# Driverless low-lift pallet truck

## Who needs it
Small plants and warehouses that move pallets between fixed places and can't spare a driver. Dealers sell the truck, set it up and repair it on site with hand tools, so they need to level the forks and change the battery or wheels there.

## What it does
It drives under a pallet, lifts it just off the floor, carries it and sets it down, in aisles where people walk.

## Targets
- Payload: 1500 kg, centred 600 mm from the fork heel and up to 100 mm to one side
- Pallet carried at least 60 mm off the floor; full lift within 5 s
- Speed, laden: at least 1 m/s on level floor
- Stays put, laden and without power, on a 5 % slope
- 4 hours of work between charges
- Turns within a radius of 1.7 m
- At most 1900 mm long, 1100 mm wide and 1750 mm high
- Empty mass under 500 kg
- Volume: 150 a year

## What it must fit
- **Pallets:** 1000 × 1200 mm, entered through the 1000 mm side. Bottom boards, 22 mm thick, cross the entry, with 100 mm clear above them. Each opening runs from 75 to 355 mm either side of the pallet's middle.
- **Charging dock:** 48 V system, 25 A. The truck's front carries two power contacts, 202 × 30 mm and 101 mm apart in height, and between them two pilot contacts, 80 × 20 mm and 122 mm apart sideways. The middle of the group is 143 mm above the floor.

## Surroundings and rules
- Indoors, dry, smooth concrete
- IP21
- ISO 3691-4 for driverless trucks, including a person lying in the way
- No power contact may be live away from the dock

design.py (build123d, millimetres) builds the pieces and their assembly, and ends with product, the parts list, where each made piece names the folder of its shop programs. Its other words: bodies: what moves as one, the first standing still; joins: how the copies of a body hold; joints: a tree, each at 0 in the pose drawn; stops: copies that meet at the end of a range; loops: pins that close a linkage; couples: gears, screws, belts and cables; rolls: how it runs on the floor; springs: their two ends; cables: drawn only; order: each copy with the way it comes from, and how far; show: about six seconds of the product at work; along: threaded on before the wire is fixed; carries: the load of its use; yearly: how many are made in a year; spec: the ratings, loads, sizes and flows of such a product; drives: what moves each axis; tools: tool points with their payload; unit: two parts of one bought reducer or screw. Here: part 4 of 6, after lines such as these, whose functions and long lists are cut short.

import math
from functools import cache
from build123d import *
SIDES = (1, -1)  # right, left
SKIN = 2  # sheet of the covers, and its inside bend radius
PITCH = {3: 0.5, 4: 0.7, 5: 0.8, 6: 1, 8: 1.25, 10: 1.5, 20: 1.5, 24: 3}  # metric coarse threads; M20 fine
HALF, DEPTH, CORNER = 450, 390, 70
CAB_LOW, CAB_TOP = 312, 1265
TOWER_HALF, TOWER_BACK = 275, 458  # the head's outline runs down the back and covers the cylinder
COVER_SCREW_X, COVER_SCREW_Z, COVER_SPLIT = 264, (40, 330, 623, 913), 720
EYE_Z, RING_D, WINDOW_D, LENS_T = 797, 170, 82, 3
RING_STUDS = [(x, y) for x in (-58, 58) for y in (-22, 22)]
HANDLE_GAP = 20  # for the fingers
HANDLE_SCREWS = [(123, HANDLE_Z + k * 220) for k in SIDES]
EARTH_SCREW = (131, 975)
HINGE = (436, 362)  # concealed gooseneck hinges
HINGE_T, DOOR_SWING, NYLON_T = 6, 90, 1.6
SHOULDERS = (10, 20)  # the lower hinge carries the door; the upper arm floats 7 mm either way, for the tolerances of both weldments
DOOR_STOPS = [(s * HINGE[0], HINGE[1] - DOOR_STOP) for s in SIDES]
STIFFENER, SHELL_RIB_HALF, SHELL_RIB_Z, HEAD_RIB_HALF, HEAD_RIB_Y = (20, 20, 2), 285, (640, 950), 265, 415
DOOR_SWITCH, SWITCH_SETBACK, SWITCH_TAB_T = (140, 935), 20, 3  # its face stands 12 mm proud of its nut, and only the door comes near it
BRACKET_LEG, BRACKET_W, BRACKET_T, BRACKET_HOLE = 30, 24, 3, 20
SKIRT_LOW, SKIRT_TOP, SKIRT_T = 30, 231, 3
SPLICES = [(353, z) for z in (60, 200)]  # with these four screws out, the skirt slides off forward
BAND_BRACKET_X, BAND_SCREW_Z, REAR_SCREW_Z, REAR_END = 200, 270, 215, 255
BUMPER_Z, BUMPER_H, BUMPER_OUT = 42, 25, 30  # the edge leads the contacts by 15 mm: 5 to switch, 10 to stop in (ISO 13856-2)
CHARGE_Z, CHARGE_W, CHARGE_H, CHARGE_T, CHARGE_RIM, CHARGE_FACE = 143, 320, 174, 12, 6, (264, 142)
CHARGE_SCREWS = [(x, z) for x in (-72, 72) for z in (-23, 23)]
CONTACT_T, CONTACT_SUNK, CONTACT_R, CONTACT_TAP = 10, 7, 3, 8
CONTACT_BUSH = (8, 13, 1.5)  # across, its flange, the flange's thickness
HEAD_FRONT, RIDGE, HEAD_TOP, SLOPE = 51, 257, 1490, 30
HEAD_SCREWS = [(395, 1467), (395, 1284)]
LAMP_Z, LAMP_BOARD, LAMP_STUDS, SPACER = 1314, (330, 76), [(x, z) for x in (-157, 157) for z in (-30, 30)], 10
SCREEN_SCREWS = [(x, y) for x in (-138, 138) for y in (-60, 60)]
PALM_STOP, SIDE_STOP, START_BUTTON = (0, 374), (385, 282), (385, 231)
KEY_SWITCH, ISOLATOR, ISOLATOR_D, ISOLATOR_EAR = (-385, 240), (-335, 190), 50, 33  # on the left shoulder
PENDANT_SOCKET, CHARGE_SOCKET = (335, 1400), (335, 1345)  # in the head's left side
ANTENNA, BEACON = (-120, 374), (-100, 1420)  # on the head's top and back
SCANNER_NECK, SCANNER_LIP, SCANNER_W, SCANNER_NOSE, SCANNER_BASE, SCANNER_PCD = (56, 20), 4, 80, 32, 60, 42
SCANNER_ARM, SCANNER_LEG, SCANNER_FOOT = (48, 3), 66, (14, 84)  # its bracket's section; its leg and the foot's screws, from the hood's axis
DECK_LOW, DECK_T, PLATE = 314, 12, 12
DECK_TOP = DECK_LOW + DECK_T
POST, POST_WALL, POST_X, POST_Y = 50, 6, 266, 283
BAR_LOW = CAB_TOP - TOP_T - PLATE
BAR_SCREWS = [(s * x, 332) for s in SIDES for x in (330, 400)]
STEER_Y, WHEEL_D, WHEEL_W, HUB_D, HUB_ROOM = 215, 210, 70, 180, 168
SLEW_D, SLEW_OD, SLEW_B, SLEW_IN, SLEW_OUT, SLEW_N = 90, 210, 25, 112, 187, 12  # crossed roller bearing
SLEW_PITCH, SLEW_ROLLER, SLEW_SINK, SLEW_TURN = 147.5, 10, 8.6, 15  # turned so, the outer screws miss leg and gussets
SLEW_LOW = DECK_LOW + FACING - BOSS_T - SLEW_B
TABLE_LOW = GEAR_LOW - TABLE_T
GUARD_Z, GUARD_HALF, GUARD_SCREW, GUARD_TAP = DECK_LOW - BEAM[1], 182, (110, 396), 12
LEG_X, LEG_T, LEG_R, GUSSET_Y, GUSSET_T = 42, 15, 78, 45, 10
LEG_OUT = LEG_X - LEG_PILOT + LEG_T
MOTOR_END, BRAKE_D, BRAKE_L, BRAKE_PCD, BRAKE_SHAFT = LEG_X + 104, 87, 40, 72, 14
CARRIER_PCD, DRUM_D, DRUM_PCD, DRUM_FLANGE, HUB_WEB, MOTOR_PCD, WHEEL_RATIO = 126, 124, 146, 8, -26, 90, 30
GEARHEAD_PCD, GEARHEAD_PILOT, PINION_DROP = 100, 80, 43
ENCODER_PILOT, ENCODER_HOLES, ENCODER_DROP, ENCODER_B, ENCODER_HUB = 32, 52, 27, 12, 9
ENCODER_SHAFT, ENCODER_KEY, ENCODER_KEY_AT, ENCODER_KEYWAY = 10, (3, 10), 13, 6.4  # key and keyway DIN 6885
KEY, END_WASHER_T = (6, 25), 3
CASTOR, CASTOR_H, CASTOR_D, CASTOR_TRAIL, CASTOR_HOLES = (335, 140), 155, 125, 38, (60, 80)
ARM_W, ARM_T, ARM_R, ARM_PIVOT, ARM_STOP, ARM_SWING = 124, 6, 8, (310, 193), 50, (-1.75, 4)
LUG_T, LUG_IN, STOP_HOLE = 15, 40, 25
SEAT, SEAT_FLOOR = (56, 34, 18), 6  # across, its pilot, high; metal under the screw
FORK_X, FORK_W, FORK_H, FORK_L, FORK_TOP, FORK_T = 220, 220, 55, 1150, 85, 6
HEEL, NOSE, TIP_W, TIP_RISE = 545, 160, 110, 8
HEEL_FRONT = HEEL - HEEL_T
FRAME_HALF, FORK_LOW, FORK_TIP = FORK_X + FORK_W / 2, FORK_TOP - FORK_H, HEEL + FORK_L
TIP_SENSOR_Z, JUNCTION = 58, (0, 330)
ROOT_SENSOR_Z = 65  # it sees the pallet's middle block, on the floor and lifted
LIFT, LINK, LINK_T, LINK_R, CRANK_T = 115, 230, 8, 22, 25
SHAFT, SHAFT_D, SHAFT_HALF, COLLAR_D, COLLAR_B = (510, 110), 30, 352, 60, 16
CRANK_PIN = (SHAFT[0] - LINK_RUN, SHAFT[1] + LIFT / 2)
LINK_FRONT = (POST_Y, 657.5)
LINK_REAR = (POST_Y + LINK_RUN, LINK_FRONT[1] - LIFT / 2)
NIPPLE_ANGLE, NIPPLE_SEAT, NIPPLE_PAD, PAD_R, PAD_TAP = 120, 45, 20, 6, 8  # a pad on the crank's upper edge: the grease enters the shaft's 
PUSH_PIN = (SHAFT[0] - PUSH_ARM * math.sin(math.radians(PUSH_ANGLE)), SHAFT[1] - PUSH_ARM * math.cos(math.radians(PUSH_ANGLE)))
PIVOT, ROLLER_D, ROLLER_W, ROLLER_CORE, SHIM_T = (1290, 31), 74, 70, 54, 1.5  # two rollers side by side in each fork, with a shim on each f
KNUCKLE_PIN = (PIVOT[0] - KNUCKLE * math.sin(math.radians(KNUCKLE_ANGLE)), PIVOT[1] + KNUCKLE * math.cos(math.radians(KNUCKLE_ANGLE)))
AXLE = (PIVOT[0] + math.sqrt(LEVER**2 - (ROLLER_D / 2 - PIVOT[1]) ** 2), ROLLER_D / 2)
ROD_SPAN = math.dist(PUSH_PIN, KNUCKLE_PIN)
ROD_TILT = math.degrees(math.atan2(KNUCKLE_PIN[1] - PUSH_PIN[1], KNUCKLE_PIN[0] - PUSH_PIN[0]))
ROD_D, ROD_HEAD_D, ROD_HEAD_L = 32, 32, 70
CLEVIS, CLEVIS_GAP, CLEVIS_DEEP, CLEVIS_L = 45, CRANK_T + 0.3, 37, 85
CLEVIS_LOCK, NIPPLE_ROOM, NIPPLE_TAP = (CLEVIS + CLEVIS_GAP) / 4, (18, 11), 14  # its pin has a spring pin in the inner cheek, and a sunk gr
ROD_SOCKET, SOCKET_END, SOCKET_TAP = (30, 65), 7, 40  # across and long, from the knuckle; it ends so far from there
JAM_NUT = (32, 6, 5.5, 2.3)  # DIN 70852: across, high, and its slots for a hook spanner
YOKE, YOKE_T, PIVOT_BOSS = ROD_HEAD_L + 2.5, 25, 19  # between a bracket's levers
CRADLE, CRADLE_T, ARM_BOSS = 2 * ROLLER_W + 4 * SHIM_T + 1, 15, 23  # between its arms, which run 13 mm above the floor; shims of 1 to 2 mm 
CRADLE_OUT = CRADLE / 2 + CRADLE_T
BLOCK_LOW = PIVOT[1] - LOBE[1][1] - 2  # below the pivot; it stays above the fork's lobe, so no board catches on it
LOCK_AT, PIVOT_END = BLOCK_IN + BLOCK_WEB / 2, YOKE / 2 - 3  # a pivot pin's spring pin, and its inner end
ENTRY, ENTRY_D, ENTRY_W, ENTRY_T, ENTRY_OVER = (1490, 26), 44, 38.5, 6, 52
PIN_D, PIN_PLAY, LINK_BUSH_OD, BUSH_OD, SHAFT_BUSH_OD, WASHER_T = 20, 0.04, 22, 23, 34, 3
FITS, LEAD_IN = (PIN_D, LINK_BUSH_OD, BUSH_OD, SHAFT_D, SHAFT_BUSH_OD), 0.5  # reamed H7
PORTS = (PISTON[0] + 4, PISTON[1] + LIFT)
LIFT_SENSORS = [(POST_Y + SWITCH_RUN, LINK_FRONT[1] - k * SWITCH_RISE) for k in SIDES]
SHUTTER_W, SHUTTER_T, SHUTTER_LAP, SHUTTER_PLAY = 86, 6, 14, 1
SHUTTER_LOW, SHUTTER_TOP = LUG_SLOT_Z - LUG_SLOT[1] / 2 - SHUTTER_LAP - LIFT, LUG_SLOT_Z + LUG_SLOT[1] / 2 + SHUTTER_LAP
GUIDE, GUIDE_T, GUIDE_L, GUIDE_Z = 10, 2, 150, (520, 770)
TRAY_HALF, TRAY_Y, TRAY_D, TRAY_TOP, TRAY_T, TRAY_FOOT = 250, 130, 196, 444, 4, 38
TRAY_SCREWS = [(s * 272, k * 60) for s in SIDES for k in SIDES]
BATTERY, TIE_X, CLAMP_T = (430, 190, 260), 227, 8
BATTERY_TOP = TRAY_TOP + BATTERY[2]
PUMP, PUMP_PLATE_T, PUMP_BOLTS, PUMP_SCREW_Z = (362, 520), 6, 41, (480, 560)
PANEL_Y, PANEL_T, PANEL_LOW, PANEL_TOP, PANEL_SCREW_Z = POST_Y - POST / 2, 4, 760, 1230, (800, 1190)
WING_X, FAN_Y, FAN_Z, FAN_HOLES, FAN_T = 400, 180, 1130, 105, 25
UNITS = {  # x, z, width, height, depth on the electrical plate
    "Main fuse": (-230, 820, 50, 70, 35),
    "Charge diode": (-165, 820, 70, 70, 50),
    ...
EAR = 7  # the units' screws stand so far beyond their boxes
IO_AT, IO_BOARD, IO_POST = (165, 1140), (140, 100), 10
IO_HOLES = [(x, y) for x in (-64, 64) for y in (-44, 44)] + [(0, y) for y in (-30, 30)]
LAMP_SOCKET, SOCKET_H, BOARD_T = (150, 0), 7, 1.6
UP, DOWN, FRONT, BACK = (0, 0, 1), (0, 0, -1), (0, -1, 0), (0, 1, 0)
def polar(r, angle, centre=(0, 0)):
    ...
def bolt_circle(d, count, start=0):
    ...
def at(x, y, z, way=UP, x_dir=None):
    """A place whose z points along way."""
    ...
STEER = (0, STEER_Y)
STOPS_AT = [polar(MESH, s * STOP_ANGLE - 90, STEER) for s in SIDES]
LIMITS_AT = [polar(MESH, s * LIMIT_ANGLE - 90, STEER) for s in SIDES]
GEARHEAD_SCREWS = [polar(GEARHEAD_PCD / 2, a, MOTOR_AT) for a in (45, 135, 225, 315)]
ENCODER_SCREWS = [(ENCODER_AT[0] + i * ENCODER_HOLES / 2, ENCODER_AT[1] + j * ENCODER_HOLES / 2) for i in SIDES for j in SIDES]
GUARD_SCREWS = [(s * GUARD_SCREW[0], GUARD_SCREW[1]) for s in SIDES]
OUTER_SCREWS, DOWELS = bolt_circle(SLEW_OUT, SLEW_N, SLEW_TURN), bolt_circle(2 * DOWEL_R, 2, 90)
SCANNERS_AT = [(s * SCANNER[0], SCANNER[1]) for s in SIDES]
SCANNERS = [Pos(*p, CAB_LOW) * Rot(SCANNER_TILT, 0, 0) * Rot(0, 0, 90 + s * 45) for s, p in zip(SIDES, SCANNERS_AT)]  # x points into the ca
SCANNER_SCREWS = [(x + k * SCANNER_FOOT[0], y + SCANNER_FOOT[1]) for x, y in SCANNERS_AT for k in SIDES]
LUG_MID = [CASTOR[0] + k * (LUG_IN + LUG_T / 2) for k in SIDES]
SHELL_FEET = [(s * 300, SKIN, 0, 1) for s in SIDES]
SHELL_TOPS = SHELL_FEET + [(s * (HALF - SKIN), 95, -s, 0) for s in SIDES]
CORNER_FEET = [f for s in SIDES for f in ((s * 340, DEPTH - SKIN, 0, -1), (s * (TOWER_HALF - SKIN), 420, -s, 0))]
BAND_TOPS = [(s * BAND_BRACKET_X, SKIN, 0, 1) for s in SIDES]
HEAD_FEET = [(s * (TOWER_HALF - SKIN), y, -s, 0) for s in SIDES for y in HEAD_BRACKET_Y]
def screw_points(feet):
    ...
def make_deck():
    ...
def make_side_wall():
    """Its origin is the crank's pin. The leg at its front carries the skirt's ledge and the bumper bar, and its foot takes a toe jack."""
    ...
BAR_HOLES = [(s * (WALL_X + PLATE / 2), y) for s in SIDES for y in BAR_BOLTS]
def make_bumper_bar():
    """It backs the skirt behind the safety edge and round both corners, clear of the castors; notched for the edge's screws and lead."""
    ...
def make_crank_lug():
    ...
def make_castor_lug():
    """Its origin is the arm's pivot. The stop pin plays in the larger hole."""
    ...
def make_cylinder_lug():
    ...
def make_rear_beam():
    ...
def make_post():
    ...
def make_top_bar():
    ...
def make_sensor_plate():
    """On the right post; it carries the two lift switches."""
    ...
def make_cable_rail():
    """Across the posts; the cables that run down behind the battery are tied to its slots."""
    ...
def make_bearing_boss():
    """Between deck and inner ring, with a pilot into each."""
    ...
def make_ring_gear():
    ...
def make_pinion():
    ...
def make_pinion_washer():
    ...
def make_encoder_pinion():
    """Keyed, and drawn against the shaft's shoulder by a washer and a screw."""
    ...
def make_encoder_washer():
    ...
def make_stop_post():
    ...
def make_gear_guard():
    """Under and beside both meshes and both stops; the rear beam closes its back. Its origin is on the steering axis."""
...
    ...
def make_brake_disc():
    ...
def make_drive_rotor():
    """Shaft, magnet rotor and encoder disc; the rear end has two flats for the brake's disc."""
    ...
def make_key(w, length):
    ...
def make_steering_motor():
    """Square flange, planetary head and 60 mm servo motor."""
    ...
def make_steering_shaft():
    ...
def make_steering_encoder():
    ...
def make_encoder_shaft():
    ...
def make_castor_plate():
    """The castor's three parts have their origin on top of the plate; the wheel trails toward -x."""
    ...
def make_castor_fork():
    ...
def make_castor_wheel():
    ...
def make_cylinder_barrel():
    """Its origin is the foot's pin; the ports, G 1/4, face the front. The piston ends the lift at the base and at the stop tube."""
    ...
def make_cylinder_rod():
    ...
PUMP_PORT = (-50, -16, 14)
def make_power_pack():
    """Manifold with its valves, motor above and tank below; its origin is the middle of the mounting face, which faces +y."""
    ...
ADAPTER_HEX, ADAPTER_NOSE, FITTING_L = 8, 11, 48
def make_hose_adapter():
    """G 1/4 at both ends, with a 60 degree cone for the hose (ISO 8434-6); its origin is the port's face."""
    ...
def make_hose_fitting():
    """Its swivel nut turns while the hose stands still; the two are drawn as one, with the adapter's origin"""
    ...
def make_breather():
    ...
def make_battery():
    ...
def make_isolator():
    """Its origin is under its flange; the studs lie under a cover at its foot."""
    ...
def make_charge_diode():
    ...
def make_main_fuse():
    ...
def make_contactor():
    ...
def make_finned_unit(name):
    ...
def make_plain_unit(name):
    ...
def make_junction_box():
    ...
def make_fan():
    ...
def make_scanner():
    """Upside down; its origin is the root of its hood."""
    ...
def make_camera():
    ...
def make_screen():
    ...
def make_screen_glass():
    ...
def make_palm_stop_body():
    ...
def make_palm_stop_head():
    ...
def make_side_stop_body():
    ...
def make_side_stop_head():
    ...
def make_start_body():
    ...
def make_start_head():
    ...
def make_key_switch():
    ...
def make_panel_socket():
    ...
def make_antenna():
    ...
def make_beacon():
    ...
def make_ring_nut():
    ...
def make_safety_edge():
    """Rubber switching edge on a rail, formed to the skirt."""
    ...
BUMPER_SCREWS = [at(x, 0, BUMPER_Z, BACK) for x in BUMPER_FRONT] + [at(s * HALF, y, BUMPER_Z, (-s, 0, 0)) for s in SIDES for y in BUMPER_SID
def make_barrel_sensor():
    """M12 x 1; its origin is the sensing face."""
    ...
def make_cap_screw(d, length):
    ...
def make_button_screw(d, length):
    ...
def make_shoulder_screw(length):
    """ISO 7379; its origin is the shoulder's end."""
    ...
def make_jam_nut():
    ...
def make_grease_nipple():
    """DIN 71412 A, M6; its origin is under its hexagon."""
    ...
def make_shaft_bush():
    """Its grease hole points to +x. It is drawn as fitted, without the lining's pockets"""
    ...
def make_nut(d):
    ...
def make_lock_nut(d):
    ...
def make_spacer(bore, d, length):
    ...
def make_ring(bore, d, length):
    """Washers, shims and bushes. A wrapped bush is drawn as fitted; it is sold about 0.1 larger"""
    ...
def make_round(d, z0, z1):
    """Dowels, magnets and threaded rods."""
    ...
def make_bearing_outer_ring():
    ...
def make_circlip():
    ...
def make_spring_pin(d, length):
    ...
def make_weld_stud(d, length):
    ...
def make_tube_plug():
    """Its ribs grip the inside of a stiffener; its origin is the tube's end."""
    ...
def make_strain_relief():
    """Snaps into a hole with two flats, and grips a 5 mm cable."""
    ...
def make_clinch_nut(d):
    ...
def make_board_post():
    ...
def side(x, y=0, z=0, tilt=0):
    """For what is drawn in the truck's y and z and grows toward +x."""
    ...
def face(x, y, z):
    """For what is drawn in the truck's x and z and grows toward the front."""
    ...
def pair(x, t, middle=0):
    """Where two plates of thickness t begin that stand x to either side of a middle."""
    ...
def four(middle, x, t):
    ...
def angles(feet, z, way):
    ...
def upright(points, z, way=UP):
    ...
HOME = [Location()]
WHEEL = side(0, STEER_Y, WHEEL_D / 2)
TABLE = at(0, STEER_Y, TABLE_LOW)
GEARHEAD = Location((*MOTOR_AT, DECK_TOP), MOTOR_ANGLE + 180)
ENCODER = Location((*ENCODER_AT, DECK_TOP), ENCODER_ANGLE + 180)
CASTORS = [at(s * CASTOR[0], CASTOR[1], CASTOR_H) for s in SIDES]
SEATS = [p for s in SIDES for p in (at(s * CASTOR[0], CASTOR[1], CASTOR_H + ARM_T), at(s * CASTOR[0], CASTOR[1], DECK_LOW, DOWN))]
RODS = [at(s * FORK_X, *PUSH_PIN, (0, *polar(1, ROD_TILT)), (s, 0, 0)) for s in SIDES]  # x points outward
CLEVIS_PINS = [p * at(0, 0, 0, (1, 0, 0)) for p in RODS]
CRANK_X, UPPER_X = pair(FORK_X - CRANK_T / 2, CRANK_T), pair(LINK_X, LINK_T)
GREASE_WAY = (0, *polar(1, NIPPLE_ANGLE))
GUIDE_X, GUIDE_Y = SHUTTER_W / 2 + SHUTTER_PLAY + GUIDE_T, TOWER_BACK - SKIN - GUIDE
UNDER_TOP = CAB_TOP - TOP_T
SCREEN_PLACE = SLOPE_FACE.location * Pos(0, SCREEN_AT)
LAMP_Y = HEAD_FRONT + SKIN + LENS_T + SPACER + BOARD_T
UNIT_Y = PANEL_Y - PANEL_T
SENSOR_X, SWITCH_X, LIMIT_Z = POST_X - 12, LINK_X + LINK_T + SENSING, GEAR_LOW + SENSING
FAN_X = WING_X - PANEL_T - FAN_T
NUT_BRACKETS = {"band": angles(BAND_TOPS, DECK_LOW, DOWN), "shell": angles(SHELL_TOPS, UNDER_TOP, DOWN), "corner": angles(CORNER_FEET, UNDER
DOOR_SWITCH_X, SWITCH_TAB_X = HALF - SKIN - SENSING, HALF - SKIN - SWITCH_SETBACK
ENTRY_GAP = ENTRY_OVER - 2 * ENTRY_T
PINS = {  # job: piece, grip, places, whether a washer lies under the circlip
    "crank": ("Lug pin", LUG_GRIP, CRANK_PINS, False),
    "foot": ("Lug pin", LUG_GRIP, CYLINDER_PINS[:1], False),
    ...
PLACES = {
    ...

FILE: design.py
    "Beacon": [at(BEACON[0], TOWER_BACK + SKIN, BEACON[1], BACK)],
    "Scanner": SCANNERS,
    "Scanner bracket": upright(SCANNERS_AT, DECK_TOP),
    "Battery tray": [at(0, TRAY_Y, DECK_TOP)],
    "Battery": [at(0, TRAY_Y, TRAY_TOP)],
    "Battery clamp": [at(0, TRAY_Y, BATTERY_TOP)],
    "Electrical plate": HOME,
    **{name: [face(x, UNIT_Y, z)] for name, (x, z, *_) in UNITS.items()},
    "Fan": [side(x, FAN_Y, FAN_Z) for x in pair(FAN_X, FAN_T)],
    "Fan guard": [side(x, FAN_Y, FAN_Z) for x in pair(FAN_X - SKIN, SKIN)],
    "Control board": [face(IO_AT[0], UNIT_Y - IO_POST, IO_AT[1])],
    "Junction box": [face(JUNCTION[0], HEEL_FRONT, JUNCTION[1])],
}

JOBS = {  # what each small part is there for: its piece, and its places, whose z is the way it comes from
    "slew inner": ("Cap screw M8x35", upright([polar(SLEW_IN / 2, k * 360 / SLEW_N, STEER) for k in range(SLEW_N)], DECK_TOP)),
    "slew outer": ("Cap screw M8x35", [TABLE * p for p in upright(OUTER_SCREWS, SLEW_LOW + SLEW_B - SLEW_SINK - TABLE_LOW)]),
    "dowel": ("Dowel", [TABLE * p for p in upright(DOWELS, 2)]),
    "carrier": ("Cap screw M8x30", [WHEEL * p for p in upright(bolt_circle(CARRIER_PCD, 8, 22.5), LEG_OUT)]),
    "hub": ("Cap screw M8x45", [WHEEL * p for p in upright(bolt_circle(DRUM_PCD, 8), HUB_WEB, DOWN)]),
    "motor": ("Cap screw M6x20", [WHEEL * p for p in upright(bolt_circle(MOTOR_PCD, 4, 45), LEG_X + 10)]),
    "brake": ("Cap screw M4x35", [WHEEL * p for p in upright(BRAKE_SCREWS, MOTOR_END + BRAKE_L - 13)]),
    "gearhead": ("Cap screw M6x20", upright(GEARHEAD_SCREWS, DECK_TOP + 10)),
    "pinion": ("Cap screw M6x16", [GEARHEAD * at(0, 0, -PINION_DROP - END_WASHER_T, DOWN)]),
    "encoder": ("Cap screw M5x16", upright(ENCODER_SCREWS, DECK_TOP + 6)),
    "encoder pinion": ("Cap screw M4x10", [ENCODER * at(0, 0, -ENCODER_DROP - END_WASHER_T, DOWN)]),
    "stop": ("Cap screw M10x30", upright(STOPS_AT, DECK_TOP)),
    "guard": ("Button screw M5x10", upright(STOPS_AT + GUARD_SCREWS, GUARD_Z - SKIN, DOWN)),
    "limit": ("Inductive switch", upright(LIMITS_AT, LIMIT_Z)),
    "limit nut": ("Sensor nut", upright(LIMITS_AT, DECK_TOP)),
    "lift switch": ("Inductive switch", [side(SWITCH_X, *p) for p in LIFT_SENSORS]),
    "lift switch nut": ("Sensor nut", [side(SENSOR_X + 6, *p) for p in LIFT_SENSORS]),
    "door sensor": ("Door switch", [at(s * DOOR_SWITCH_X, *DOOR_SWITCH, (-s, 0, 0)) for s in SIDES]),
    "door sensor nut": ("Sensor nut", [at(s * (SWITCH_TAB_X - SWITCH_TAB_T), *DOOR_SWITCH, (-s, 0, 0)) for s in SIDES]),
    "door sensor outer nut": ("Sensor nut", [at(s * SWITCH_TAB_X, *DOOR_SWITCH, (s, 0, 0)) for s in SIDES]),
    "tip": ("Photo sensor", [face(s * FORK_X, FORK_TIP, TIP_SENSOR_Z) for s in SIDES] + [face(0, HEEL, ROOT_SENSOR_Z)]),
    "tip nut": ("Sensor nut", [face(s * FORK_X, FORK_TIP - FORK_T, TIP_SENSOR_Z) for s in SIDES] + [face(0, HEEL_FRONT, ROOT_SENSOR_Z)]),
    "junction": ("Cap screw M4x10", [face(JUNCTION[0], HEEL_FRONT - 3, JUNCTION[1] + k * (30 + EAR)) for k in SIDES]),
    "castor": ("Cap screw M8x20", [p * Pos(i * CASTOR_HOLES[0] / 2, j * CASTOR_HOLES[1] / 2, ARM_T) for p in CASTORS for i in SIDES for j in SIDES]),
    "castor nut": ("Lock nut M8", [p * at(i * CASTOR_HOLES[0] / 2, j * CASTOR_HOLES[1] / 2, -3, DOWN) for p in CASTORS for i in SIDES for j in SIDES]),
    "low seat": ("Cap screw M6x12", [p * Pos(0, 0, SEAT_FLOOR) for p in SEATS[::2]]),
    "high seat": ("Cap screw M6x16", [p * Pos(0, 0, SEAT_FLOOR) for p in SEATS[1::2]]),
    "lug bush": ("Short bush", [side(x, *ARM_PIVOT) for x in four(CASTOR[0], LUG_IN, LUG_T)]),
    "lever bush": ("Bush", [at(s * FORK_X + k * YOKE / 2, *PIVOT, (k, 0, 0)) for s in SIDES for k in SIDES]),
    "crank bush": ("Bush", [side(x, *CRANK_PIN) for x in CRANK_X]),
    "link bush": ("Link bush", [side(x, *p) for x in UPPER_X for p in (LINK_FRONT, LINK_REAR)]),
    "head bush": ("Bush", [at(s * FORK_X + k * (ROD_HEAD_L / 2 - LEAD_IN - YOKE_T), *KNUCKLE_PIN, (k, 0, 0)) for s in SIDES for k in SIDES]),
    "shaft bush": ("Shaft bush", [at(s * (FORK_X - CRANK_T / 2), *p, (s, 0, 0), GREASE_WAY) for s in SIDES for p in (SHAFT, PUSH_PIN)]),
    "crank nipple": ("Grease nipple", [at(s * FORK_X, *polar(NIPPLE_SEAT, NIPPLE_ANGLE, SHAFT), GREASE_WAY) for s in SIDES]),
    "pin nipple": ("Grease nipple", [p * Pos(0, 0, CLEVIS / 2 - NIPPLE_ROOM[1]) for p in CLEVIS_PINS]),
    "clevis lock": ("Spring pin", [at(s * (FORK_X - CLEVIS_LOCK), *polar(20, ROD_TILT - 90, PUSH_PIN), (0, *polar(1, ROD_TILT - 90))) for s in SIDES]),
    "jam nut": ("Jam nut", [p * Pos(0, 0, ROD_SPAN - ROD_SOCKET[1] - JAM_NUT[1]) for p in RODS]),
    "axle lock": ("Spring pin", [at(s * FORK_X + CRADLE_OUT - CRADLE_T / 2, AXLE[0], AXLE[1] - 20, DOWN) for s in SIDES]),
    "pivot lock": ("Spring pin", [at(s * FORK_X + k * LOCK_AT, PIVOT[0], PIVOT[1] - BLOCK_LOW + 1, DOWN) for s in SIDES for k in SIDES]),
    "entry sleeve": ("Entry sleeve", [side(s * FORK_X - ENTRY_GAP / 2, *ENTRY) for s in SIDES]),
    "entry bolt": ("Cap screw M8x65", [at(s * (FORK_X + ENTRY_OVER / 2), *ENTRY, (s, 0, 0)) for s in SIDES]),
    "entry nut": ("Lock nut M8", [at(s * (FORK_X - ENTRY_OVER / 2), *ENTRY, (-s, 0, 0)) for s in SIDES]),
    "collar lock": ("Collar pin", [at(s * (COLLAR_X + COLLAR_B / 2), SHAFT[0] + 25, SHAFT[1], BACK) for s in SIDES]),
    **{f"{job} pin": (piece, places) for job, (piece, grip, places, washer) in PINS.items()},
    **{f"{job} washer": ("Washer", [p * at(0, 0, WASHER_T + 0.1 - grip, DOWN) for p in places]) for job, (piece, grip, places, washer) in PINS.items() if washer},
    **{f"{job} clip": ("Circlip", [p * at(0, 0, -grip - 0.05, DOWN) for p in places]) for job, (piece, grip, places, washer) in PINS.items()},
    "pack": ("Cap screw M10x20", [at(PUMP[0] + s * PUMP_BOLTS, PANEL_Y, PUMP[1], BACK) for s in SIDES]),
    "pump plate": ("Cap screw M6x12", [face(POST_X, PANEL_Y - PUMP_PLATE_T, z) for z in PUMP_SCREW_Z]),
    "bumper bolt": ("Cap screw M6x25", upright(BAR_HOLES, BUMPER_Z - PLATE / 2, DOWN)),
    **{f"{cover} bracket": ("Nut bracket", places) for cover, places in NUT_BRACKETS.items()},
    **{f"{cover} bracket nut": ("Clinch nut M6", [p * Pos(BRACKET_HOLE, 0, BRACKET_T) for p in places]) for cover, places in NUT_BRACKETS.items()},
    "shell foot": ("Foot bracket", angles(SHELL_FEET, DECK_TOP, UP)),
    "corner foot": ("Foot bracket", angles(CORNER_FEET, DECK_TOP, UP)),
    "band top": ("Cap screw M6x20", upright(screw_points(BAND_TOPS), DECK_TOP)),
    "band rear": ("Button screw M6x12", [at(s * x, DEPTH - SKIRT_T + SKIN, BAND_SCREW_Z, BACK) for s in SIDES for x in LUG_MID]),
    "rear skirt": ("Button screw M6x12", [at(s * x, DEPTH, REAR_SCREW_Z, BACK) for s in SIDES for x in LUG_MID]),

    "splice clinch": ("Clinch nut M5", [at(s * (HALF - 2 * SKIRT_T), *p, (-s, 0, 0)) for s in SIDES for p in SPLICES]),
    "splice": ("Button screw M5x10", [at(s * HALF, *p, (s, 0, 0)) for s in SIDES for p in SPLICES]),
    "bumper": ("Button screw M5x10", [p * Pos(0, 0, SKIRT_T) for p in BUMPER_SCREWS]),
    "skirt clinch": ("Clinch nut M5", [at(x, SKIRT_T, CHARGE_Z + z, BACK) for x, z in CHARGE_SCREWS]),
    "block bush": ("Contact bush", [face(x, CONTACT_SUNK - CHARGE_T, CHARGE_Z + z) for x, z in CHARGE_SCREWS]),
    "charge block": ("Cap screw M5x12", [face(x, CONTACT_SUNK - CHARGE_T - CONTACT_BUSH[2], CHARGE_Z + z) for x, z in CHARGE_SCREWS]),
    "contact bush": ("Contact bush", [at(x, 0, CHARGE_Z + z, BACK) for x, z in CONTACT_SCREWS]),
    "contact": ("Cap screw M5x12", [at(x, CONTACT_BUSH[2], CHARGE_Z + z, BACK) for x, z in CONTACT_SCREWS]),
    "shell": ("Cap screw M6x12", upright(screw_points(SHELL_FEET), DECK_TOP + BRACKET_T)),
    "corner": ("Cap screw M6x12", upright(screw_points(CORNER_FEET), DECK_TOP + BRACKET_T)),
    "top": ("Button screw M6x12", upright(BAR_SCREWS + screw_points(SHELL_TOPS + CORNER_FEET), CAB_TOP)),
    "head": ("Button screw M6x12", upright(screw_points(HEAD_FEET), UNDER_TOP, DOWN)),
    "rib plug": ("Tube plug", [at(s * SHELL_RIB_HALF, SKIN + STIFFENER[0] / 2, z, (s, 0, 0)) for z in SHELL_RIB_Z for s in SIDES]),
    "ring stud": ("Weld stud", [at(x, 0, EYE_Z + z, BACK) for x, z in RING_STUDS]),
    "ring nut": ("Lock nut M4", [at(x, 2 * SKIN, EYE_Z + z, BACK) for x, z in RING_STUDS]),
    "camera": ("Cap screw M4x8", [at(s * CAMERA_SCREW, 2 * SKIN + CAMERA_OUT, EYE_Z, BACK) for s in SIDES]),
    "handle spacer": ("Handle spacer", [at(s * HALF, *p, (s, 0, 0)) for s in SIDES for p in HANDLE_SCREWS]),
    "handle": ("Button screw M6x30", [at(s * (HALF - SKIN), *p, (-s, 0, 0)) for s in SIDES for p in HANDLE_SCREWS]),
    # the bonding strap from this screw to the post is not drawn
    "earth": ("Button screw M4x8", [at(s * HALF, *EARTH_SCREW, (s, 0, 0)) for s in SIDES]),
    "earth nut": ("Lock nut M4", [at(s * (HALF - SKIN), *EARTH_SCREW, (-s, 0, 0)) for s in SIDES]),
    "hinge": ("Shoulder screw", [at(s * HINGE[0], HINGE[1], DECK_TOP) for s in SIDES]),
    "top hinge": ("Long shoulder screw", [at(s * HINGE[0], HINGE[1], BAR_LOW, DOWN) for s in SIDES]),
    "door stop": ("Cap screw M6x12", upright(DOOR_STOPS, DECK_TOP)),
    "corner clinch": ("Clinch nut M5", [face(s * COVER_SCREW_X, TOWER_BACK - 2 * SKIN, CAB_LOW + z) for s in SIDES for z in COVER_SCREW_Z]),
    **{job: ("Shutter guide", [Location((s * GUIDE_X, GUIDE_Y, z), 45 + s * 45) for s in SIDES]) for job, z in zip(("lower guide", "upper guide"), GUIDE_Z)},
    "shutter rest": ("Shutter guide", [at(-GUIDE_L / 2, TOWER_BACK - SKIN, SHUTTER_LOW - 2 * SHUTTER_PLAY, (1, 0, 0), FRONT)]),
    "rear cover": ("Button screw M5x10", [at(s * COVER_SCREW_X, TOWER_BACK, CAB_LOW + z, BACK) for s in SIDES for z in COVER_SCREW_Z]),
    "head clinch": ("Clinch nut M5", [at(s * (TOWER_HALF - 2 * SKIN), *p, (-s, 0, 0)) for s in SIDES for p in HEAD_SCREWS]),
    "head cover": ("Button screw M5x10", [at(s * TOWER_HALF, *p, (s, 0, 0)) for s in SIDES for p in HEAD_SCREWS]),
    "lamp stud": ("Weld stud", [at(x, HEAD_FRONT + SKIN, LAMP_Z + z, BACK) for x, z in LAMP_STUDS]),
    "lamp spacer": ("Spacer", [at(x, HEAD_FRONT + SKIN + LENS_T, LAMP_Z + z, BACK) for x, z in LAMP_STUDS]),
    "lamp nut": ("Lock nut M4", [at(x, LAMP_Y, LAMP_Z + z, BACK) for x, z in LAMP_STUDS]),
    "screen": ("Cap screw M4x8", [SCREEN_PLACE * p for p in upright(SCREEN_SCREWS, -SKIN, DOWN)]),
    "palm nut": ("Ring nut", upright([PALM_STOP], HEAD_TOP - SKIN, DOWN)),
    "antenna nut": ("Ring nut", upright([ANTENNA], HEAD_TOP - SKIN, DOWN)),
    "socket nut": ("Ring nut", [side(SKIN - TOWER_HALF, *p) for p in (PENDANT_SOCKET, CHARGE_SOCKET)]),
    "beacon nut": ("Ring nut", [face(BEACON[0], TOWER_BACK, BEACON[1])]),
    "isolator screw": ("Cap screw M4x16", upright(ISOLATOR_SCREWS, CAB_TOP + 3)),
    "isolator nut": ("Lock nut M4", upright(ISOLATOR_SCREWS, UNDER_TOP, DOWN)),
    "button nut": ("Ring nut", upright([SIDE_STOP, START_BUTTON, KEY_SWITCH], UNDER_TOP, DOWN)),
    "scanner": ("Button screw M5x10", [p * Pos(x, y, SCANNER_BASE + SCANNER_ARM[1]) for p in SCANNERS for x, y in bolt_circle(SCANNER_PCD, 4)]),
    "scanner foot": ("Cap screw M5x12", upright(SCANNER_SCREWS, DECK_TOP + SCANNER_ARM[1])),
    "tray": ("Cap screw M8x16", upright([(x, TRAY_Y + y) for x, y in TRAY_SCREWS], DECK_TOP + TRAY_T)),
    "tie rod": ("Tie rod", [at(s * TIE_X, TRAY_Y, TRAY_TOP + 284) for s in SIDES]),
    "tie lock": ("Lock nut M8", [at(s * TIE_X, TRAY_Y, TRAY_TOP - TRAY_T, DOWN) for s in SIDES]),
    "tie nut": ("Lock nut M8", [at(s * TIE_X, TRAY_Y, BATTERY_TOP + CLAMP_T) for s in SIDES]),
    "panel": ("Cap screw M6x12", [face(s * POST_X, UNIT_Y, z) for s in SIDES for z in PANEL_SCREW_Z]),
    "unit": ("Cap screw M4x8", [face(x, UNIT_Y - 3, z) for x, z in UNIT_SCREWS]),
    "fan": ("Cap screw M4x35", [at(s * (FAN_X - SKIN), *p, (-s, 0, 0)) for s in SIDES for p in FAN_SCREWS]),
    "board post": ("Board post", [face(IO_AT[0] + x, UNIT_Y, IO_AT[1] + z) for x, z in IO_HOLES]),
    "board": ("Cap screw M3x6", [face(IO_AT[0] + x, UNIT_Y - IO_POST - BOARD_T, IO_AT[1] + z) for x, z in IO_HOLES]),
}
COPIES = {}
for job, (piece, places) in JOBS.items():
    COPIES[job] = [f"{piece}-{len(PLACES.get(piece, [])) + k + 1}" for k in range(len(places))]
    PLACES[piece] = PLACES.get(piece, []) + places


def copies(name, piece):
    return [place * piece for place in PLACES[name]]


if __name__ == "__main__":
    assembly = Compound(children=[
        *copies("Deck", make_deck()),  # Deck
        *copies("Side wall", make_side_wall()),  # Side wall
        *copies("Bumper bar", make_bumper_bar()),  # Bumper bar
        *copies("Crank lug", make_crank_lug()),  # Crank lug
        *copies("Castor lug", make_castor_lug()),  # Castor lug
        *copies("Cylinder lug", make_cylinder_lug()),  # Cylinder lug
        *copies("Rear beam", make_rear_beam()),  # Rear beam
        *copies("Post", make_post()),  # Post
        *copies("Top bar", make_top_bar()),  # Top bar
        *copies("Sensor plate", make_sensor_plate()),  # Sensor plate
        *copies("Cable rail", make_cable_rail()),  # Cable rail
        *copies("Bearing boss", make_bearing_boss()),  # Bearing boss
        *copies("Slew inner ring", make_slew_inner_ring()),  # Slew inner ring
        *copies("Slew outer ring", make_slew_outer_ring()),  # Slew outer ring
        *copies("Ring gear", make_ring_gear()),  # Ring gear
        *copies("Steering motor", make_steering_motor()),  # Steering motor
        *copies("Steering shaft", make_steering_shaft()),  # Steering shaft
        *copies("Pinion", make_pinion()),  # Pinion
        *copies("Pinion washer", make_pinion_washer()),  # Pinion washer
        *copies("Steering encoder", make_steering_encoder()),  # Steering encoder
        *copies("Encoder shaft", make_encoder_shaft()),  # Encoder shaft
        *copies("Encoder key", make_key(*ENCODER_KEY)),  # Encoder key
        *copies("Encoder pinion", make_encoder_pinion()),  # Encoder pinion
        *copies("Encoder washer", make_encoder_washer()),  # Encoder washer
        *copies("Stop post", make_stop_post()),  # Stop post
        *copies("Gear guard", make_gear_guard()),  # Gear guard
        *copies("Turntable", make_turntable()),  # Turntable
        *copies("Drive leg", make_drive_leg()),  # Drive leg
        *copies("Cable plug", make_cable_plug()),  # Cable plug
        *copies("Bore plug", make_bore_plug()),  # Bore plug
        *copies("Lead plug", make_lead_plug()),  # Lead plug
        *copies("Gusset", make_gusset()),  # Gusset
        *copies("Gearbox carrier", make_gearbox_carrier()),  # Gearbox carrier
        *copies("Gearbox drum", make_gearbox_drum()),  # Gearbox drum
        *copies("Gearbox sun", make_gearbox_sun()),  # Gearbox sun
        *copies("Drive motor", make_drive_motor()),  # Drive motor
        *copies("Drive rotor", make_drive_rotor()),  # Drive rotor
        *copies("Drive brake", make_drive_brake()),  # Drive brake
        *copies("Brake disc", make_brake_disc()),  # Brake disc
        *copies("Key", make_key(*KEY)),  # Key
        *copies("Wheel hub", make_wheel_hub()),  # Wheel hub
        *copies("Drive tyre", make_drive_tyre()),  # Drive tyre
        *copies("Castor arm", make_castor_arm()),  # Castor arm
        *copies("Castor plate", make_castor_plate()),  # Castor plate
        *copies("Castor fork", make_castor_fork()),  # Castor fork
        *copies("Castor wheel", make_castor_wheel()),  # Castor wheel
        *copies("Spring seat", make_spring_seat()),  # Spring seat
        *copies("Castor spring", make_castor_spring()),  # Castor spring
        *copies("Heel plate", make_heel_plate()),  # Heel plate
        *copies("Fork", make_fork()),  # Fork
        *copies("Fork bar", make_fork_bar()),  # Fork bar
        *copies("Root web", make_root_web()),  # Root web
        *copies("Nose cap", make_nose_cap()),  # Nose cap
        *copies("Nose band", make_nose_band()),  # Nose band
        *copies("Pivot block", make_pivot_block()),  # Pivot block
        *copies("Entry bracket", make_entry_bracket()),  # Entry bracket
        *copies("Conduit", make_conduit()),  # Conduit
        *copies("Cheek", make_cheek()),  # Cheek
        *copies("Rib", make_rib()),  # Rib
        *copies("Root rib", make_root_rib()),  # Root rib
        *copies("Heel web", make_heel_web()),  # Heel web
        *copies("Top beam", make_top_beam()),  # Top beam
        *copies("Lift lug", make_lift_lug()),  # Lift lug
        *copies("Crank", make_crank()),  # Crank
        *copies("Torque tube", make_torque_tube()),  # Torque tube
        *copies("Cross shaft", make_cross_shaft()),  # Cross shaft
        *copies("Collar", make_collar()),  # Collar
        *copies("Crank spacer", make_crank_spacer()),  # Crank spacer
        *copies("Upper link", make_upper_link()),  # Upper link
        *copies("Push rod", make_push_rod()),  # Push rod
        *copies("Clevis", make_clevis()),  # Clevis
        *copies("Clevis pin", make_clevis_pin()),  # Clevis pin
        *copies("Rod socket", make_rod_socket()),  # Rod socket
        *copies("Rod head", make_rod_head()),  # Rod head
        *copies("Knuckle pin", make_knuckle_pin()),  # Knuckle pin
        *copies("Bracket lever", make_bracket_lever()),  # Bracket lever
        *copies("Roller arm", make_roller_arm()),  # Roller arm
        *copies("Arm tie", make_arm_tie()),  # Arm tie
        *copies("Pivot pin", make_pivot_pin()),  # Pivot pin
        *copies("Roller axle", make_roller_axle()),  # Roller axle
        *copies("Roller hub", make_roller_hub()),  # Roller hub
        *copies("Roller tyre", make_roller_tyre()),  # Roller tyre
        *copies("Bearing inner ring", make_ring(PIN_D, 28.6, 14)),  # Bearing inner ring
        *copies("Bearing outer ring", make_bearing_outer_ring()),  # Bearing outer ring
        *copies("Shim", make_ring(PIN_D, 28, SHIM_T)),  # Shim
        *copies("Entry roller", make_entry_roller()),  # Entry roller
        *copies("Cylinder barrel", make_cylinder_barrel()),  # Cylinder barrel
        *copies("Cylinder rod", make_cylinder_rod()),  # Cylinder rod
        *copies("Power pack", make_power_pack()),  # Power pack
        *copies("Pump plate", make_pump_plate()),  # Pump plate
        *copies("Hose adapter", make_hose_adapter()),  # Hose adapter
        *copies("Hose fitting", make_hose_fitting()),  # Hose fitting
        *copies("Breather", make_breather()),  # Breather
        *copies("Skirt", make_skirt()),  # Skirt
        *copies("Ledge", make_ledge()),  # Ledge
        *copies("Splice tab", make_splice_tab()),  # Splice tab
        *copies("Right rear skirt", make_right_rear_skirt()),  # Right rear skirt
        *copies("Left rear skirt", make_left_rear_skirt()),  # Left rear skirt
        *copies("Band", make_band()),  # Band
        *copies("Safety edge", make_safety_edge()),  # Safety edge
        *copies("Charge block", make_charge_block()),  # Charge block
        *copies("Long contact", make_long_contact()),  # Long contact
        *copies("Short contact", make_short_contact()),  # Short contact
        *copies("Front shell", make_front_shell()),  # Front shell
        *copies("Shell rib", make_shell_rib()),  # Shell rib
        *copies("Chevron lens", make_chevron_lens()),  # Chevron lens
        *copies("Stripe lens", make_stripe_lens()),  # Stripe lens
        *copies("Eye ring", make_eye_ring()),  # Eye ring
        *copies("Eye window", make_eye_window()),  # Eye window
        *copies("Camera bracket", make_camera_bracket()),  # Camera bracket
        *copies("Camera", make_camera()),  # Camera
        *copies("Door", make_door()),  # Door
        *copies("Handle", make_handle()),  # Handle
        *copies("Hinge arm", make_hinge_arm()),  # Hinge arm
        *copies("Door bar", make_door_bar()),  # Door bar
        *copies("Hinge washer", make_ring(8.4, 16, NYLON_T)),  # Hinge washer
        *copies("Door tab", make_door_tab()),  # Door tab
        *copies("Switch tab", make_switch_tab()),  # Switch tab
        *copies("Magnet", make_round(15, 0, 3)),  # Magnet
        *copies("Corner panel", make_corner_panel()),  # Corner panel
        *copies("Rear cover", make_rear_cover()),  # Rear cover
        *copies("Lower cover", make_lower_cover()),  # Lower cover
        *copies("Shutter", make_shutter()),  # Shutter
        *copies("Shutter guide", make_shutter_guide()),  # Shutter guide
        *copies("Strain relief", make_strain_relief()),  # Strain relief
        *copies("Top plate", make_top_plate()),  # Top plate
        *copies("Head wall", make_head_wall()),  # Head wall
        *copies("Head top", make_head_top()),  # Head top
        *copies("Head rib", make_head_rib()),  # Head rib
        *copies("Side window", make_side_window()),  # Side window
        *copies("Head cover", make_head_cover()),  # Head cover
        *copies("Blue lens", make_blue_lens()),  # Blue lens
        *copies("Lamp board", make_lamp_board()),  # Lamp board
        *copies("Screen", make_screen()),  # Screen
        *copies("Screen glass", make_screen_glass()),  # Screen glass
        *copies("Palm stop body", make_palm_stop_body()),  # Palm stop body
        *copies("Palm stop head", make_palm_stop_head()),  # Palm stop head
        *copies("Side stop body", make_side_stop_body()),  # Side stop body
        *copies("Side stop head", make_side_stop_head()),  # Side stop head
        *copies("Start body", make_start_body()),  # Start body
        *copies("Start head", make_start_head()),  # Start head
        *copies("Key switch", make_key_switch()),  # Key switch
        *copies("Isolator", make_isolator()),  # Isolator
        *copies("Pendant socket", make_panel_socket()),  # Pendant socket
        *copies("Charge socket", make_panel_socket()),  # Charge socket
        *copies("Antenna", make_antenna()),  # Antenna
        *copies("Beacon", make_beacon()),  # Beacon
        *copies("Scanner", make_scanner()),  # Scanner
        *copies("Scanner bracket", make_scanner_bracket()),  # Scanner bracket
        *copies("Battery tray", make_battery_tray()),  # Battery tray
        *copies("Battery", make_battery()),  # Battery
        *copies("Battery clamp", make_battery_clamp()),  # Battery clamp
        *copies("Electrical plate", make_electrical_plate()),  # Electrical plate
        *copies("Main fuse", make_main_fuse()),  # Main fuse
        *copies("Charge diode", make_charge_diode()),  # Charge diode
        *copies("Main contactor", make_contactor()),  # Main contactor
        *copies("Precharge relay", make_plain_unit("Precharge relay")),  # Precharge relay
        *copies("Distributor", make_plain_unit("Distributor")),  # Distributor
        *copies("Charge contactor", make_contactor()),  # Charge contactor
        *copies("Pump contactor", make_contactor()),  # Pump contactor
        *copies("Brake resistor", make_finned_unit("Brake resistor")),  # Brake resistor
        *copies("Drive amplifier", make_finned_unit("Drive amplifier")),  # Drive amplifier
        *copies("Steering amplifier", make_finned_unit("Steering amplifier")),  # Steering amplifier
        *copies("Converter", make_finned_unit("Converter")),  # Converter
        *copies("Wireless switch", make_plain_unit("Wireless switch")),  # Wireless switch
        *copies("Computer", make_finned_unit("Computer")),  # Computer
        *copies("Safety controller", make_plain_unit("Safety controller")),  # Safety controller
        *copies("Fan", make_fan()),  # Fan
        *copies("Fan guard", make_fan_guard()),  # Fan guard
        *copies("Control board", make_control_board()),  # Control board
        *copies("Junction box", make_junction_box()),  # Junction box
        *copies("Cap screw M8x35", make_cap_screw(8, 35)),  # Cap screw M8x35
        *copies("Dowel", make_round(8, 0, 20)),  # Dowel
        *copies("Cap screw M8x30", make_cap_screw(8, 30)),  # Cap screw M8x30
        *copies("Cap screw M8x45", make_cap_screw(8, 45)),  # Cap screw M8x45
        *copies("Cap screw M6x20", make_cap_screw(6, 20)),  # Cap screw M6x20
        *copies("Cap screw M6x16", make_cap_screw(6, 16)),  # Cap screw M6x16
        *copies("Cap screw M5x16", make_cap_screw(5, 16)),  # Cap screw M5x16
        *copies("Cap screw M10x30", make_cap_screw(10, 30)),  # Cap screw M10x30
        *copies("Button screw M5x10", make_button_screw(5, 10)),  # Button screw M5x10
        *copies("Inductive switch", make_barrel_sensor()),  # Inductive switch
        *copies("Sensor nut", make_nut(12)),  # Sensor nut
        *copies("Door switch", make_barrel_sensor()),  # Door switch
        *copies("Photo sensor", make_barrel_sensor()),  # Photo sensor
        *copies("Cap screw M4x10", make_cap_screw(4, 10)),  # Cap screw M4x10
        *copies("Cap screw M8x20", make_cap_screw(8, 20)),  # Cap screw M8x20
        *copies("Lock nut M8", make_lock_nut(8)),  # Lock nut M8
        *copies("Cap screw M6x12", make_cap_screw(6, 12)),  # Cap screw M6x12
        *copies("Short bush", make_ring(PIN_D, BUSH_OD, 15)),  # Short bush
        *copies("Bush", make_ring(PIN_D, BUSH_OD, YOKE_T)),  # Bush
        *copies("Shaft bush", make_shaft_bush()),  # Shaft bush
        *copies("Link bush", make_ring(PIN_D, LINK_BUSH_OD, LINK_T)),  # Link bush
        *copies("Grease nipple", make_grease_nipple()),  # Grease nipple
        *copies("Jam nut", make_jam_nut()),  # Jam nut
        *copies("Spring pin", make_spring_pin(5, 40)),  # Spring pin
        *copies("Entry sleeve", make_spacer(8.4, PIN_D, ENTRY_GAP)),  # Entry sleeve
        *copies("Cap screw M8x65", make_cap_screw(8, 65)),  # Cap screw M8x65
        *copies("Collar pin", make_spring_pin(8, 50)),  # Collar pin
        *copies("Lug pin", make_lug_pin()),  # Lug pin
        *copies("Short pin", make_short_pin()),  # Short pin
        *copies("Post pin", make_post_pin()),  # Post pin
        *copies("Castor pin", make_castor_pin()),  # Castor pin
        *copies("Washer", make_ring(21, 37, WASHER_T)),  # Washer
        *copies("Circlip", make_circlip()),  # Circlip
        *copies("Cap screw M10x20", make_cap_screw(10, 20)),  # Cap screw M10x20
        *copies("Cap screw M6x25", make_cap_screw(6, 25)),  # Cap screw M6x25
        *copies("Cap screw M8x16", make_cap_screw(8, 16)),  # Cap screw M8x16
        *copies("Nut bracket", make_nut_bracket()),  # Nut bracket
        *copies("Clinch nut M6", make_clinch_nut(6)),  # Clinch nut M6
        *copies("Foot bracket", make_foot_bracket()),  # Foot bracket
        *copies("Button screw M6x12", make_button_screw(6, 12)),  # Button screw M6x12
        *copies("Clinch nut M5", make_clinch_nut(5)),  # Clinch nut M5
        *copies("Contact bush", make_contact_bush()),  # Contact bush
        *copies("Cap screw M5x12", make_cap_screw(5, 12)),  # Cap screw M5x12
        *copies("Tube plug", make_tube_plug()),  # Tube plug
        *copies("Weld stud", make_weld_stud(4, 20)),  # Weld stud
        *copies("Lock nut M4", make_lock_nut(4)),  # Lock nut M4
        *copies("Cap screw M4x8", make_cap_screw(4, 8)),  # Cap screw M4x8
        *copies("Handle spacer", make_spacer(6.4, 12, HANDLE_GAP)),  # Handle spacer
        *copies("Button screw M6x30", make_button_screw(6, 30)),  # Button screw M6x30
        *copies("Button screw M4x8", make_button_screw(4, 8)),  # Button screw M4x8
        *copies("Shoulder screw", make_shoulder_screw(SHOULDERS[0])),  # Shoulder screw
        *copies("Long shoulder screw", make_shoulder_screw(SHOULDERS[1])),  # Long shoulder screw
        *copies("Spacer", make_spacer(4.3, 8, SPACER)),  # Spacer
        *copies("Ring nut", make_ring_nut()),  # Ring nut
        *copies("Cap screw M4x16", make_cap_screw(4, 16)),  # Cap screw M4x16
        *copies("Cap screw M3x6", make_cap_screw(3, 6)),  # Cap screw M3x6
        *copies("Tie rod", make_round(8, -300, 0)),  # Tie rod
        *copies("Cap screw M4x35", make_cap_screw(4, 35)),  # Cap screw M4x35
        *copies("Board post", make_board_post()),  # Board post
    ])

# ---------------------------------------------------------------- the product

HANDS, TWINS = ("right", "left"), ("roller", "inner roller")
GREY, DARK_GREY, YELLOW, BLACK, FRAME = "#bdbdbd paint", "#a4a4a4 paint", "#ffb414 paint", "#1c1c1c paint", "#3c3f44 paint"
S235, S355, DC01, C45, FREE = "mild steel S235", "structural steel S355", "steel DC01", "steel C45", "free-cutting steel 11SMnPb30"
MADE = [  # material, finish, pieces
    (S235, FRAME, "Deck, Side wall, Bumper bar, Crank lug, Castor lug, Cylinder lug, Rear beam, Post, Top bar, Sensor plate, Cable rail, Turntable, Drive leg, Gusset, Castor arm, Pump plate, Battery tray, Battery clamp"),
    (S235, BLACK, "Fork, Fork bar, Nose cap, Nose band, Entry bracket, Conduit"),
    (S355, BLACK, "Heel plate, Cheek, Rib, Root rib, Root web, Heel web, Pivot block, Top beam, Lift lug, Crank, Torque tube, Upper link, Rod socket, Rod head, Bracket lever, Roller arm, Arm tie"),
    (C45, "blackened steel", "Ring gear, Pinion, Encoder pinion"),
    (C45, "zinc steel", "Push rod, Clevis"),
    ("alloy steel 42CrMo4", "blackened steel", "Clevis pin, Knuckle pin, Pivot pin, Roller axle, Short pin, Lug pin, Post pin, Castor pin"),
    ("alloy steel 42CrMo4", "bright steel", "Cross shaft"),
    (S355, "blackened steel", "Bearing boss"),
    (FREE, "zinc steel", "Stop post, Spring seat, Collar"),
    (S235, "zinc steel", "Pinion washer, Encoder washer, Electrical plate"),
    (DC01, "zinc steel", "Camera bracket, Scanner bracket, Gear guard, Fan guard"),
    ("spring steel", "blackened spring steel", "Castor spring"),
    ("acetal (POM)", "white plastic", "Entry roller, Crank spacer"),
    ("acetal (POM)", "black plastic", "Shutter"),
    ("acetal (POM)", "#04da12 plastic", "Charge block"),
    ("brass C260", "brass", "Long contact, Short contact"),
    ("brass C360", "brass", "Contact bush"),
    ("rubber", "black rubber", "Cable plug, Bore plug, Lead plug"),
    (S235, DARK_GREY, "Skirt, Ledge, Splice tab, Right rear skirt, Left rear skirt"),
    (DC01, GREY, "Front shell, Door, Door tab, Switch tab, Corner panel, Top plate, Head wall, Foot bracket, Nut bracket"),
    (S235, GREY, "Hinge arm, Door bar, Shell rib, Head rib"),
    (DC01, "#e8e8e8 paint", "Head top"),
    (DC01, YELLOW, "Band, Eye ring, Rear cover, Lower cover, Head cover"),
    (S235, YELLOW, "Shutter guide"),
    ("aluminium 5052-H32", YELLOW, "Handle"),
    ("acrylic", "#f0b020 plastic", "Chevron lens, Stripe lens"),
    ("acrylic", "#1428a0 plastic", "Blue lens"),
    ("acrylic", "#1e1e1e plastic", "Eye window, Side window"),
    ("FR4", "green plastic", "Control board, Lamp board"),
]


def tapped(d, points, z0, z1, pitch=None, male=False):
    return [{"male": male, "d": d, "pitch": pitch or PITCH[d], "from": [x, y, z0], "to": [x, y, z1]} for x, y in points]


def tapped_at(d, depth, places, pitch=None):
    return [{"male": False, "d": d, "pitch": pitch or PITCH[d], "from": list(p.position), "to": list((p * Pos(0, 0, -depth)).position)} for p in places]


def unit(name, material, finish, grams, threads=None):
    return {"bought": name, "material": material, "finish": finish, "grams": grams, **({"threads": threads} if threads else {})}


AXIS = [(0, 0)]
SLEW = "bolted crossed roller bearing 90 x 210 x 25, static 76.8 kN"
GEARBOX = f"planetary wheel gearbox {WHEEL_RATIO}:1, 200 N m, 1000 kg, with taper bearings and lip seal"
SERVO = "servo motor 48 V 750 W, 80 mm frame, 2.4 N m, 3000 rpm, with sine-cosine safety encoder and a second shaft end"
BRAKE = "spring-applied service brake 24 V 20 W, 87 across, 6 N m dynamic, 3 kJ a stop, with release screws"
GEARMOTOR = "servo gear motor 48 V 200 W, 30:1 planetary head, with encoder"
ANGLE = "absolute rotary encoder 58 mm, multiturn, CANopen Safety, PL d, 24 V, keyed shaft 10 x 20"
DRIVE_WHEEL = f"drive wheel {WHEEL_D} x {WHEEL_W}, cast polyurethane 93 Shore A on a steel rim, 8 holes on {DRUM_PCD}, 1000 kg"
LOAD_ROLLER = f"pallet truck load roller {ROLLER_D} x {ROLLER_W}, cast polyurethane 93 Shore A on a steel core, bore 47, 500 kg"
SWIVEL = "swivel castor, top plate 100 x 85, 125 x 37 polyurethane, 200 kg"
RAM = f"hydraulic lift cylinder, bore 40, rod 25, built to a stroke of {LIFT} with a stop tube, hose-burst valve in the port, 20 mm eyes, 180 bar"
PANEL_PC = "touch screen 10.1 inch, 24 V 10 W, panel mount"
PALM = "emergency stop button 22 mm, 76 mm palm head, pull release, 2 NC"
MUSHROOM = "emergency stop switch 22 mm with high collar, 40 mm head, twist release, 2 NC"
START = "industrial push button 22 mm, momentary, green mushroom, 1 NO"
M22 = tapped(22, AXIS, -14, -0.5, 1.5, True)
M12 = tapped(12, AXIS, 0, 54, 1, True)
BOUGHT = {
    "Slew inner ring": unit(SLEW, "bearing steel", "ground steel", 1859, tapped(8, bolt_circle(SLEW_IN, SLEW_N), SLEW_B, 0)),
    "Slew outer ring": unit(SLEW, "bearing steel", "ground steel", 3041),
    "Gearbox carrier": unit(GEARBOX, "steel", "blackened steel", 3500, tapped(8, bolt_circle(CARRIER_PCD, 8, 22.5), LEG_X, LEG_X - 18) + tapped(6, bolt_circle(MOTOR_PCD, 4, 45), LEG_X, LEG_X - 14)),
    "Gearbox drum": unit(GEARBOX, "steel", "blackened steel", 4200, tapped(8, bolt_circle(DRUM_PCD, 8), DRUM_FLANGE, 21.5)),
    "Gearbox sun": unit(GEARBOX, "steel", "bright steel", 500),
    "Wheel hub": unit(DRIVE_WHEEL, "steel", "blackened steel", 4360),
    "Drive tyre": unit(DRIVE_WHEEL, "polyurethane", "#d8551c plastic", 805),
    "Roller hub": unit(LOAD_ROLLER, "steel", "blackened steel", 440),

    "Roller tyre": unit(LOAD_ROLLER, "polyurethane", "#505050 plastic", 175),
    "Drive motor": unit(SERVO, "aluminium", "black paint", 2000, tapped(4, BRAKE_SCREWS, MOTOR_END, MOTOR_END - 12)),
    "Drive rotor": unit(SERVO, "steel", "bright steel", 950),
    "Drive brake": unit(BRAKE, "steel", "zinc steel", 1100),
    "Brake disc": unit(BRAKE, "steel", "bright steel", 100),
    "Steering motor": unit(GEARMOTOR, "aluminium", "black paint", 3500),
    "Steering shaft": unit(GEARMOTOR, "steel", "bright steel", 480, tapped(6, AXIS, 1 - PINION_DROP, 17 - PINION_DROP)),
    "Steering encoder": unit(ANGLE, "aluminium", "aluminium", 330),
    "Encoder shaft": unit(ANGLE, "stainless steel", "bright steel", 70, tapped(4, AXIS, 1 - ENCODER_DROP, 9 - ENCODER_DROP)),
    "Encoder key": unit("parallel key DIN6885 A 3 x 3 x 10, steel C45", "steel C45", "bright steel", 0.7),
    "Key": unit("parallel key DIN6885 A 6 x 6 x 25, steel C45", "steel C45", "bright steel", 6.7),
    "Castor plate": unit(SWIVEL, "zinc steel", "zinc steel", 304),
    "Castor fork": unit(SWIVEL, "zinc steel", "zinc steel", 430),
    "Castor wheel": unit(SWIVEL, "rubber", "grey", 358),
    "Cylinder barrel": unit(RAM, "steel", "grey paint", 2309, tapped_at(13.2, 12, [at(0, -35, z, FRONT) for z in PORTS], 1.337)),
    "Cylinder rod": unit(RAM, "steel, hard chromed", "chrome", 1469),
    "Power pack": unit("hydraulic power pack 48 V 800 W, 2.4 l/min, 160 bar, 0.7 l tank, with check, relief, flow and 24 V lowering valve", "steel", "#2f5d8a paint", 10500, tapped_at(10, 18, [at(s * PUMP_BOLTS, 0, 0, BACK) for s in SIDES]) + tapped_at(13.2, 12, [at(*PUMP_PORT, (-1, 0, 0))], 1.337)),
    "Hose adapter": unit("hydraulic adapter G 1/4 male to G 1/4 male, 60 degree cone, 400 bar", "steel", "zinc steel", 35, tapped(13.2, AXIS, 0, -10, 1.337, True) + tapped(13.2, AXIS, ADAPTER_HEX, ADAPTER_HEX + ADAPTER_NOSE, 1.337, True)),
    "Hose fitting": unit("hydraulic hose end DN6, G 1/4 female swivel nut, crimped on the hose, 400 bar", "steel", "zinc steel", 55, tapped(13.2, AXIS, ADAPTER_HEX + 2, ADAPTER_HEX + ADAPTER_NOSE, 1.337)),
    "Breather": unit("breather plug G 1/4", "brass", "brass", 22, tapped(13.2, AXIS, 0, -9, 1.337, True)),
    "Jam nut": unit("slotted round nut DIN 70852 M20 x 1.5", "steel", "zinc steel", 22, tapped(20, AXIS, 0, JAM_NUT[1])),
    "Grease nipple": unit("cone grease nipple DIN 71412 A, M6 x 1", "zinc steel", "zinc steel", 3.1, tapped(6, AXIS, -5.5, 0, male=True)),
    "Bearing inner ring": {"bought": "BEARING 6204"},
    "Bearing outer ring": {"bought": "BEARING 6204"},
    "Shim": unit(f"shim ring DIN 988 20 x 28 x {SHIM_T}", "steel", "bright steel", 3.6),
    "Bush": unit("wrapped composite bush 20 x 23 x 25", "mild steel strip with sintered bronze and PTFE lining", "tin-plated steel", 19),
    "Short bush": unit("wrapped composite bush 20 x 23 x 15", "mild steel strip with sintered bronze and PTFE lining", "tin-plated steel", 11.4),
    "Shaft bush": unit("wrapped composite bush 30 x 34 x 25, with grease pockets and hole, 70 MPa swinging", "mild steel strip with sintered bronze and acetal lining", "tin-plated steel", 35),
    "Link bush": unit("self-lubricating polymer bush 20 x 22 x 8, 80 MPa", "PA6-GF30", "dark grey plastic", 0.8),
    "Circlip": unit("shaft circlip DIN 471 20 x 1.2, groove 19 x 1.3", "spring steel", "blackened spring steel", 1.3),
    "Spring pin": unit("slotted spring pin ISO 8752 5 x 40, heavy duty, 17.54 kN", "spring steel", "oiled spring steel", 3.7),
    "Collar pin": unit("slotted spring pin ISO 8752 8 x 50, heavy duty, 42.76 kN", "spring steel", "oiled spring steel", 11.5),
    "Safety edge": unit("safety edge 25 x 30, rubber on an aluminium rail, switches in 5 mm, 8k2, two wires", "rubber EPDM", "black rubber", 1100, tapped_at(5, 10, BUMPER_SCREWS)),
    "Scanner": unit("safety laser scanner 270 deg, type 3 (IEC 61496), PL d, self-testing, two OSSD outputs, 3 m protective field, 70 ms, Ethernet, 24 V 6 W", "aluminium", "black paint", 600, tapped(5, bolt_circle(SCANNER_PCD, 4), SCANNER_BASE, SCANNER_BASE - 10)),
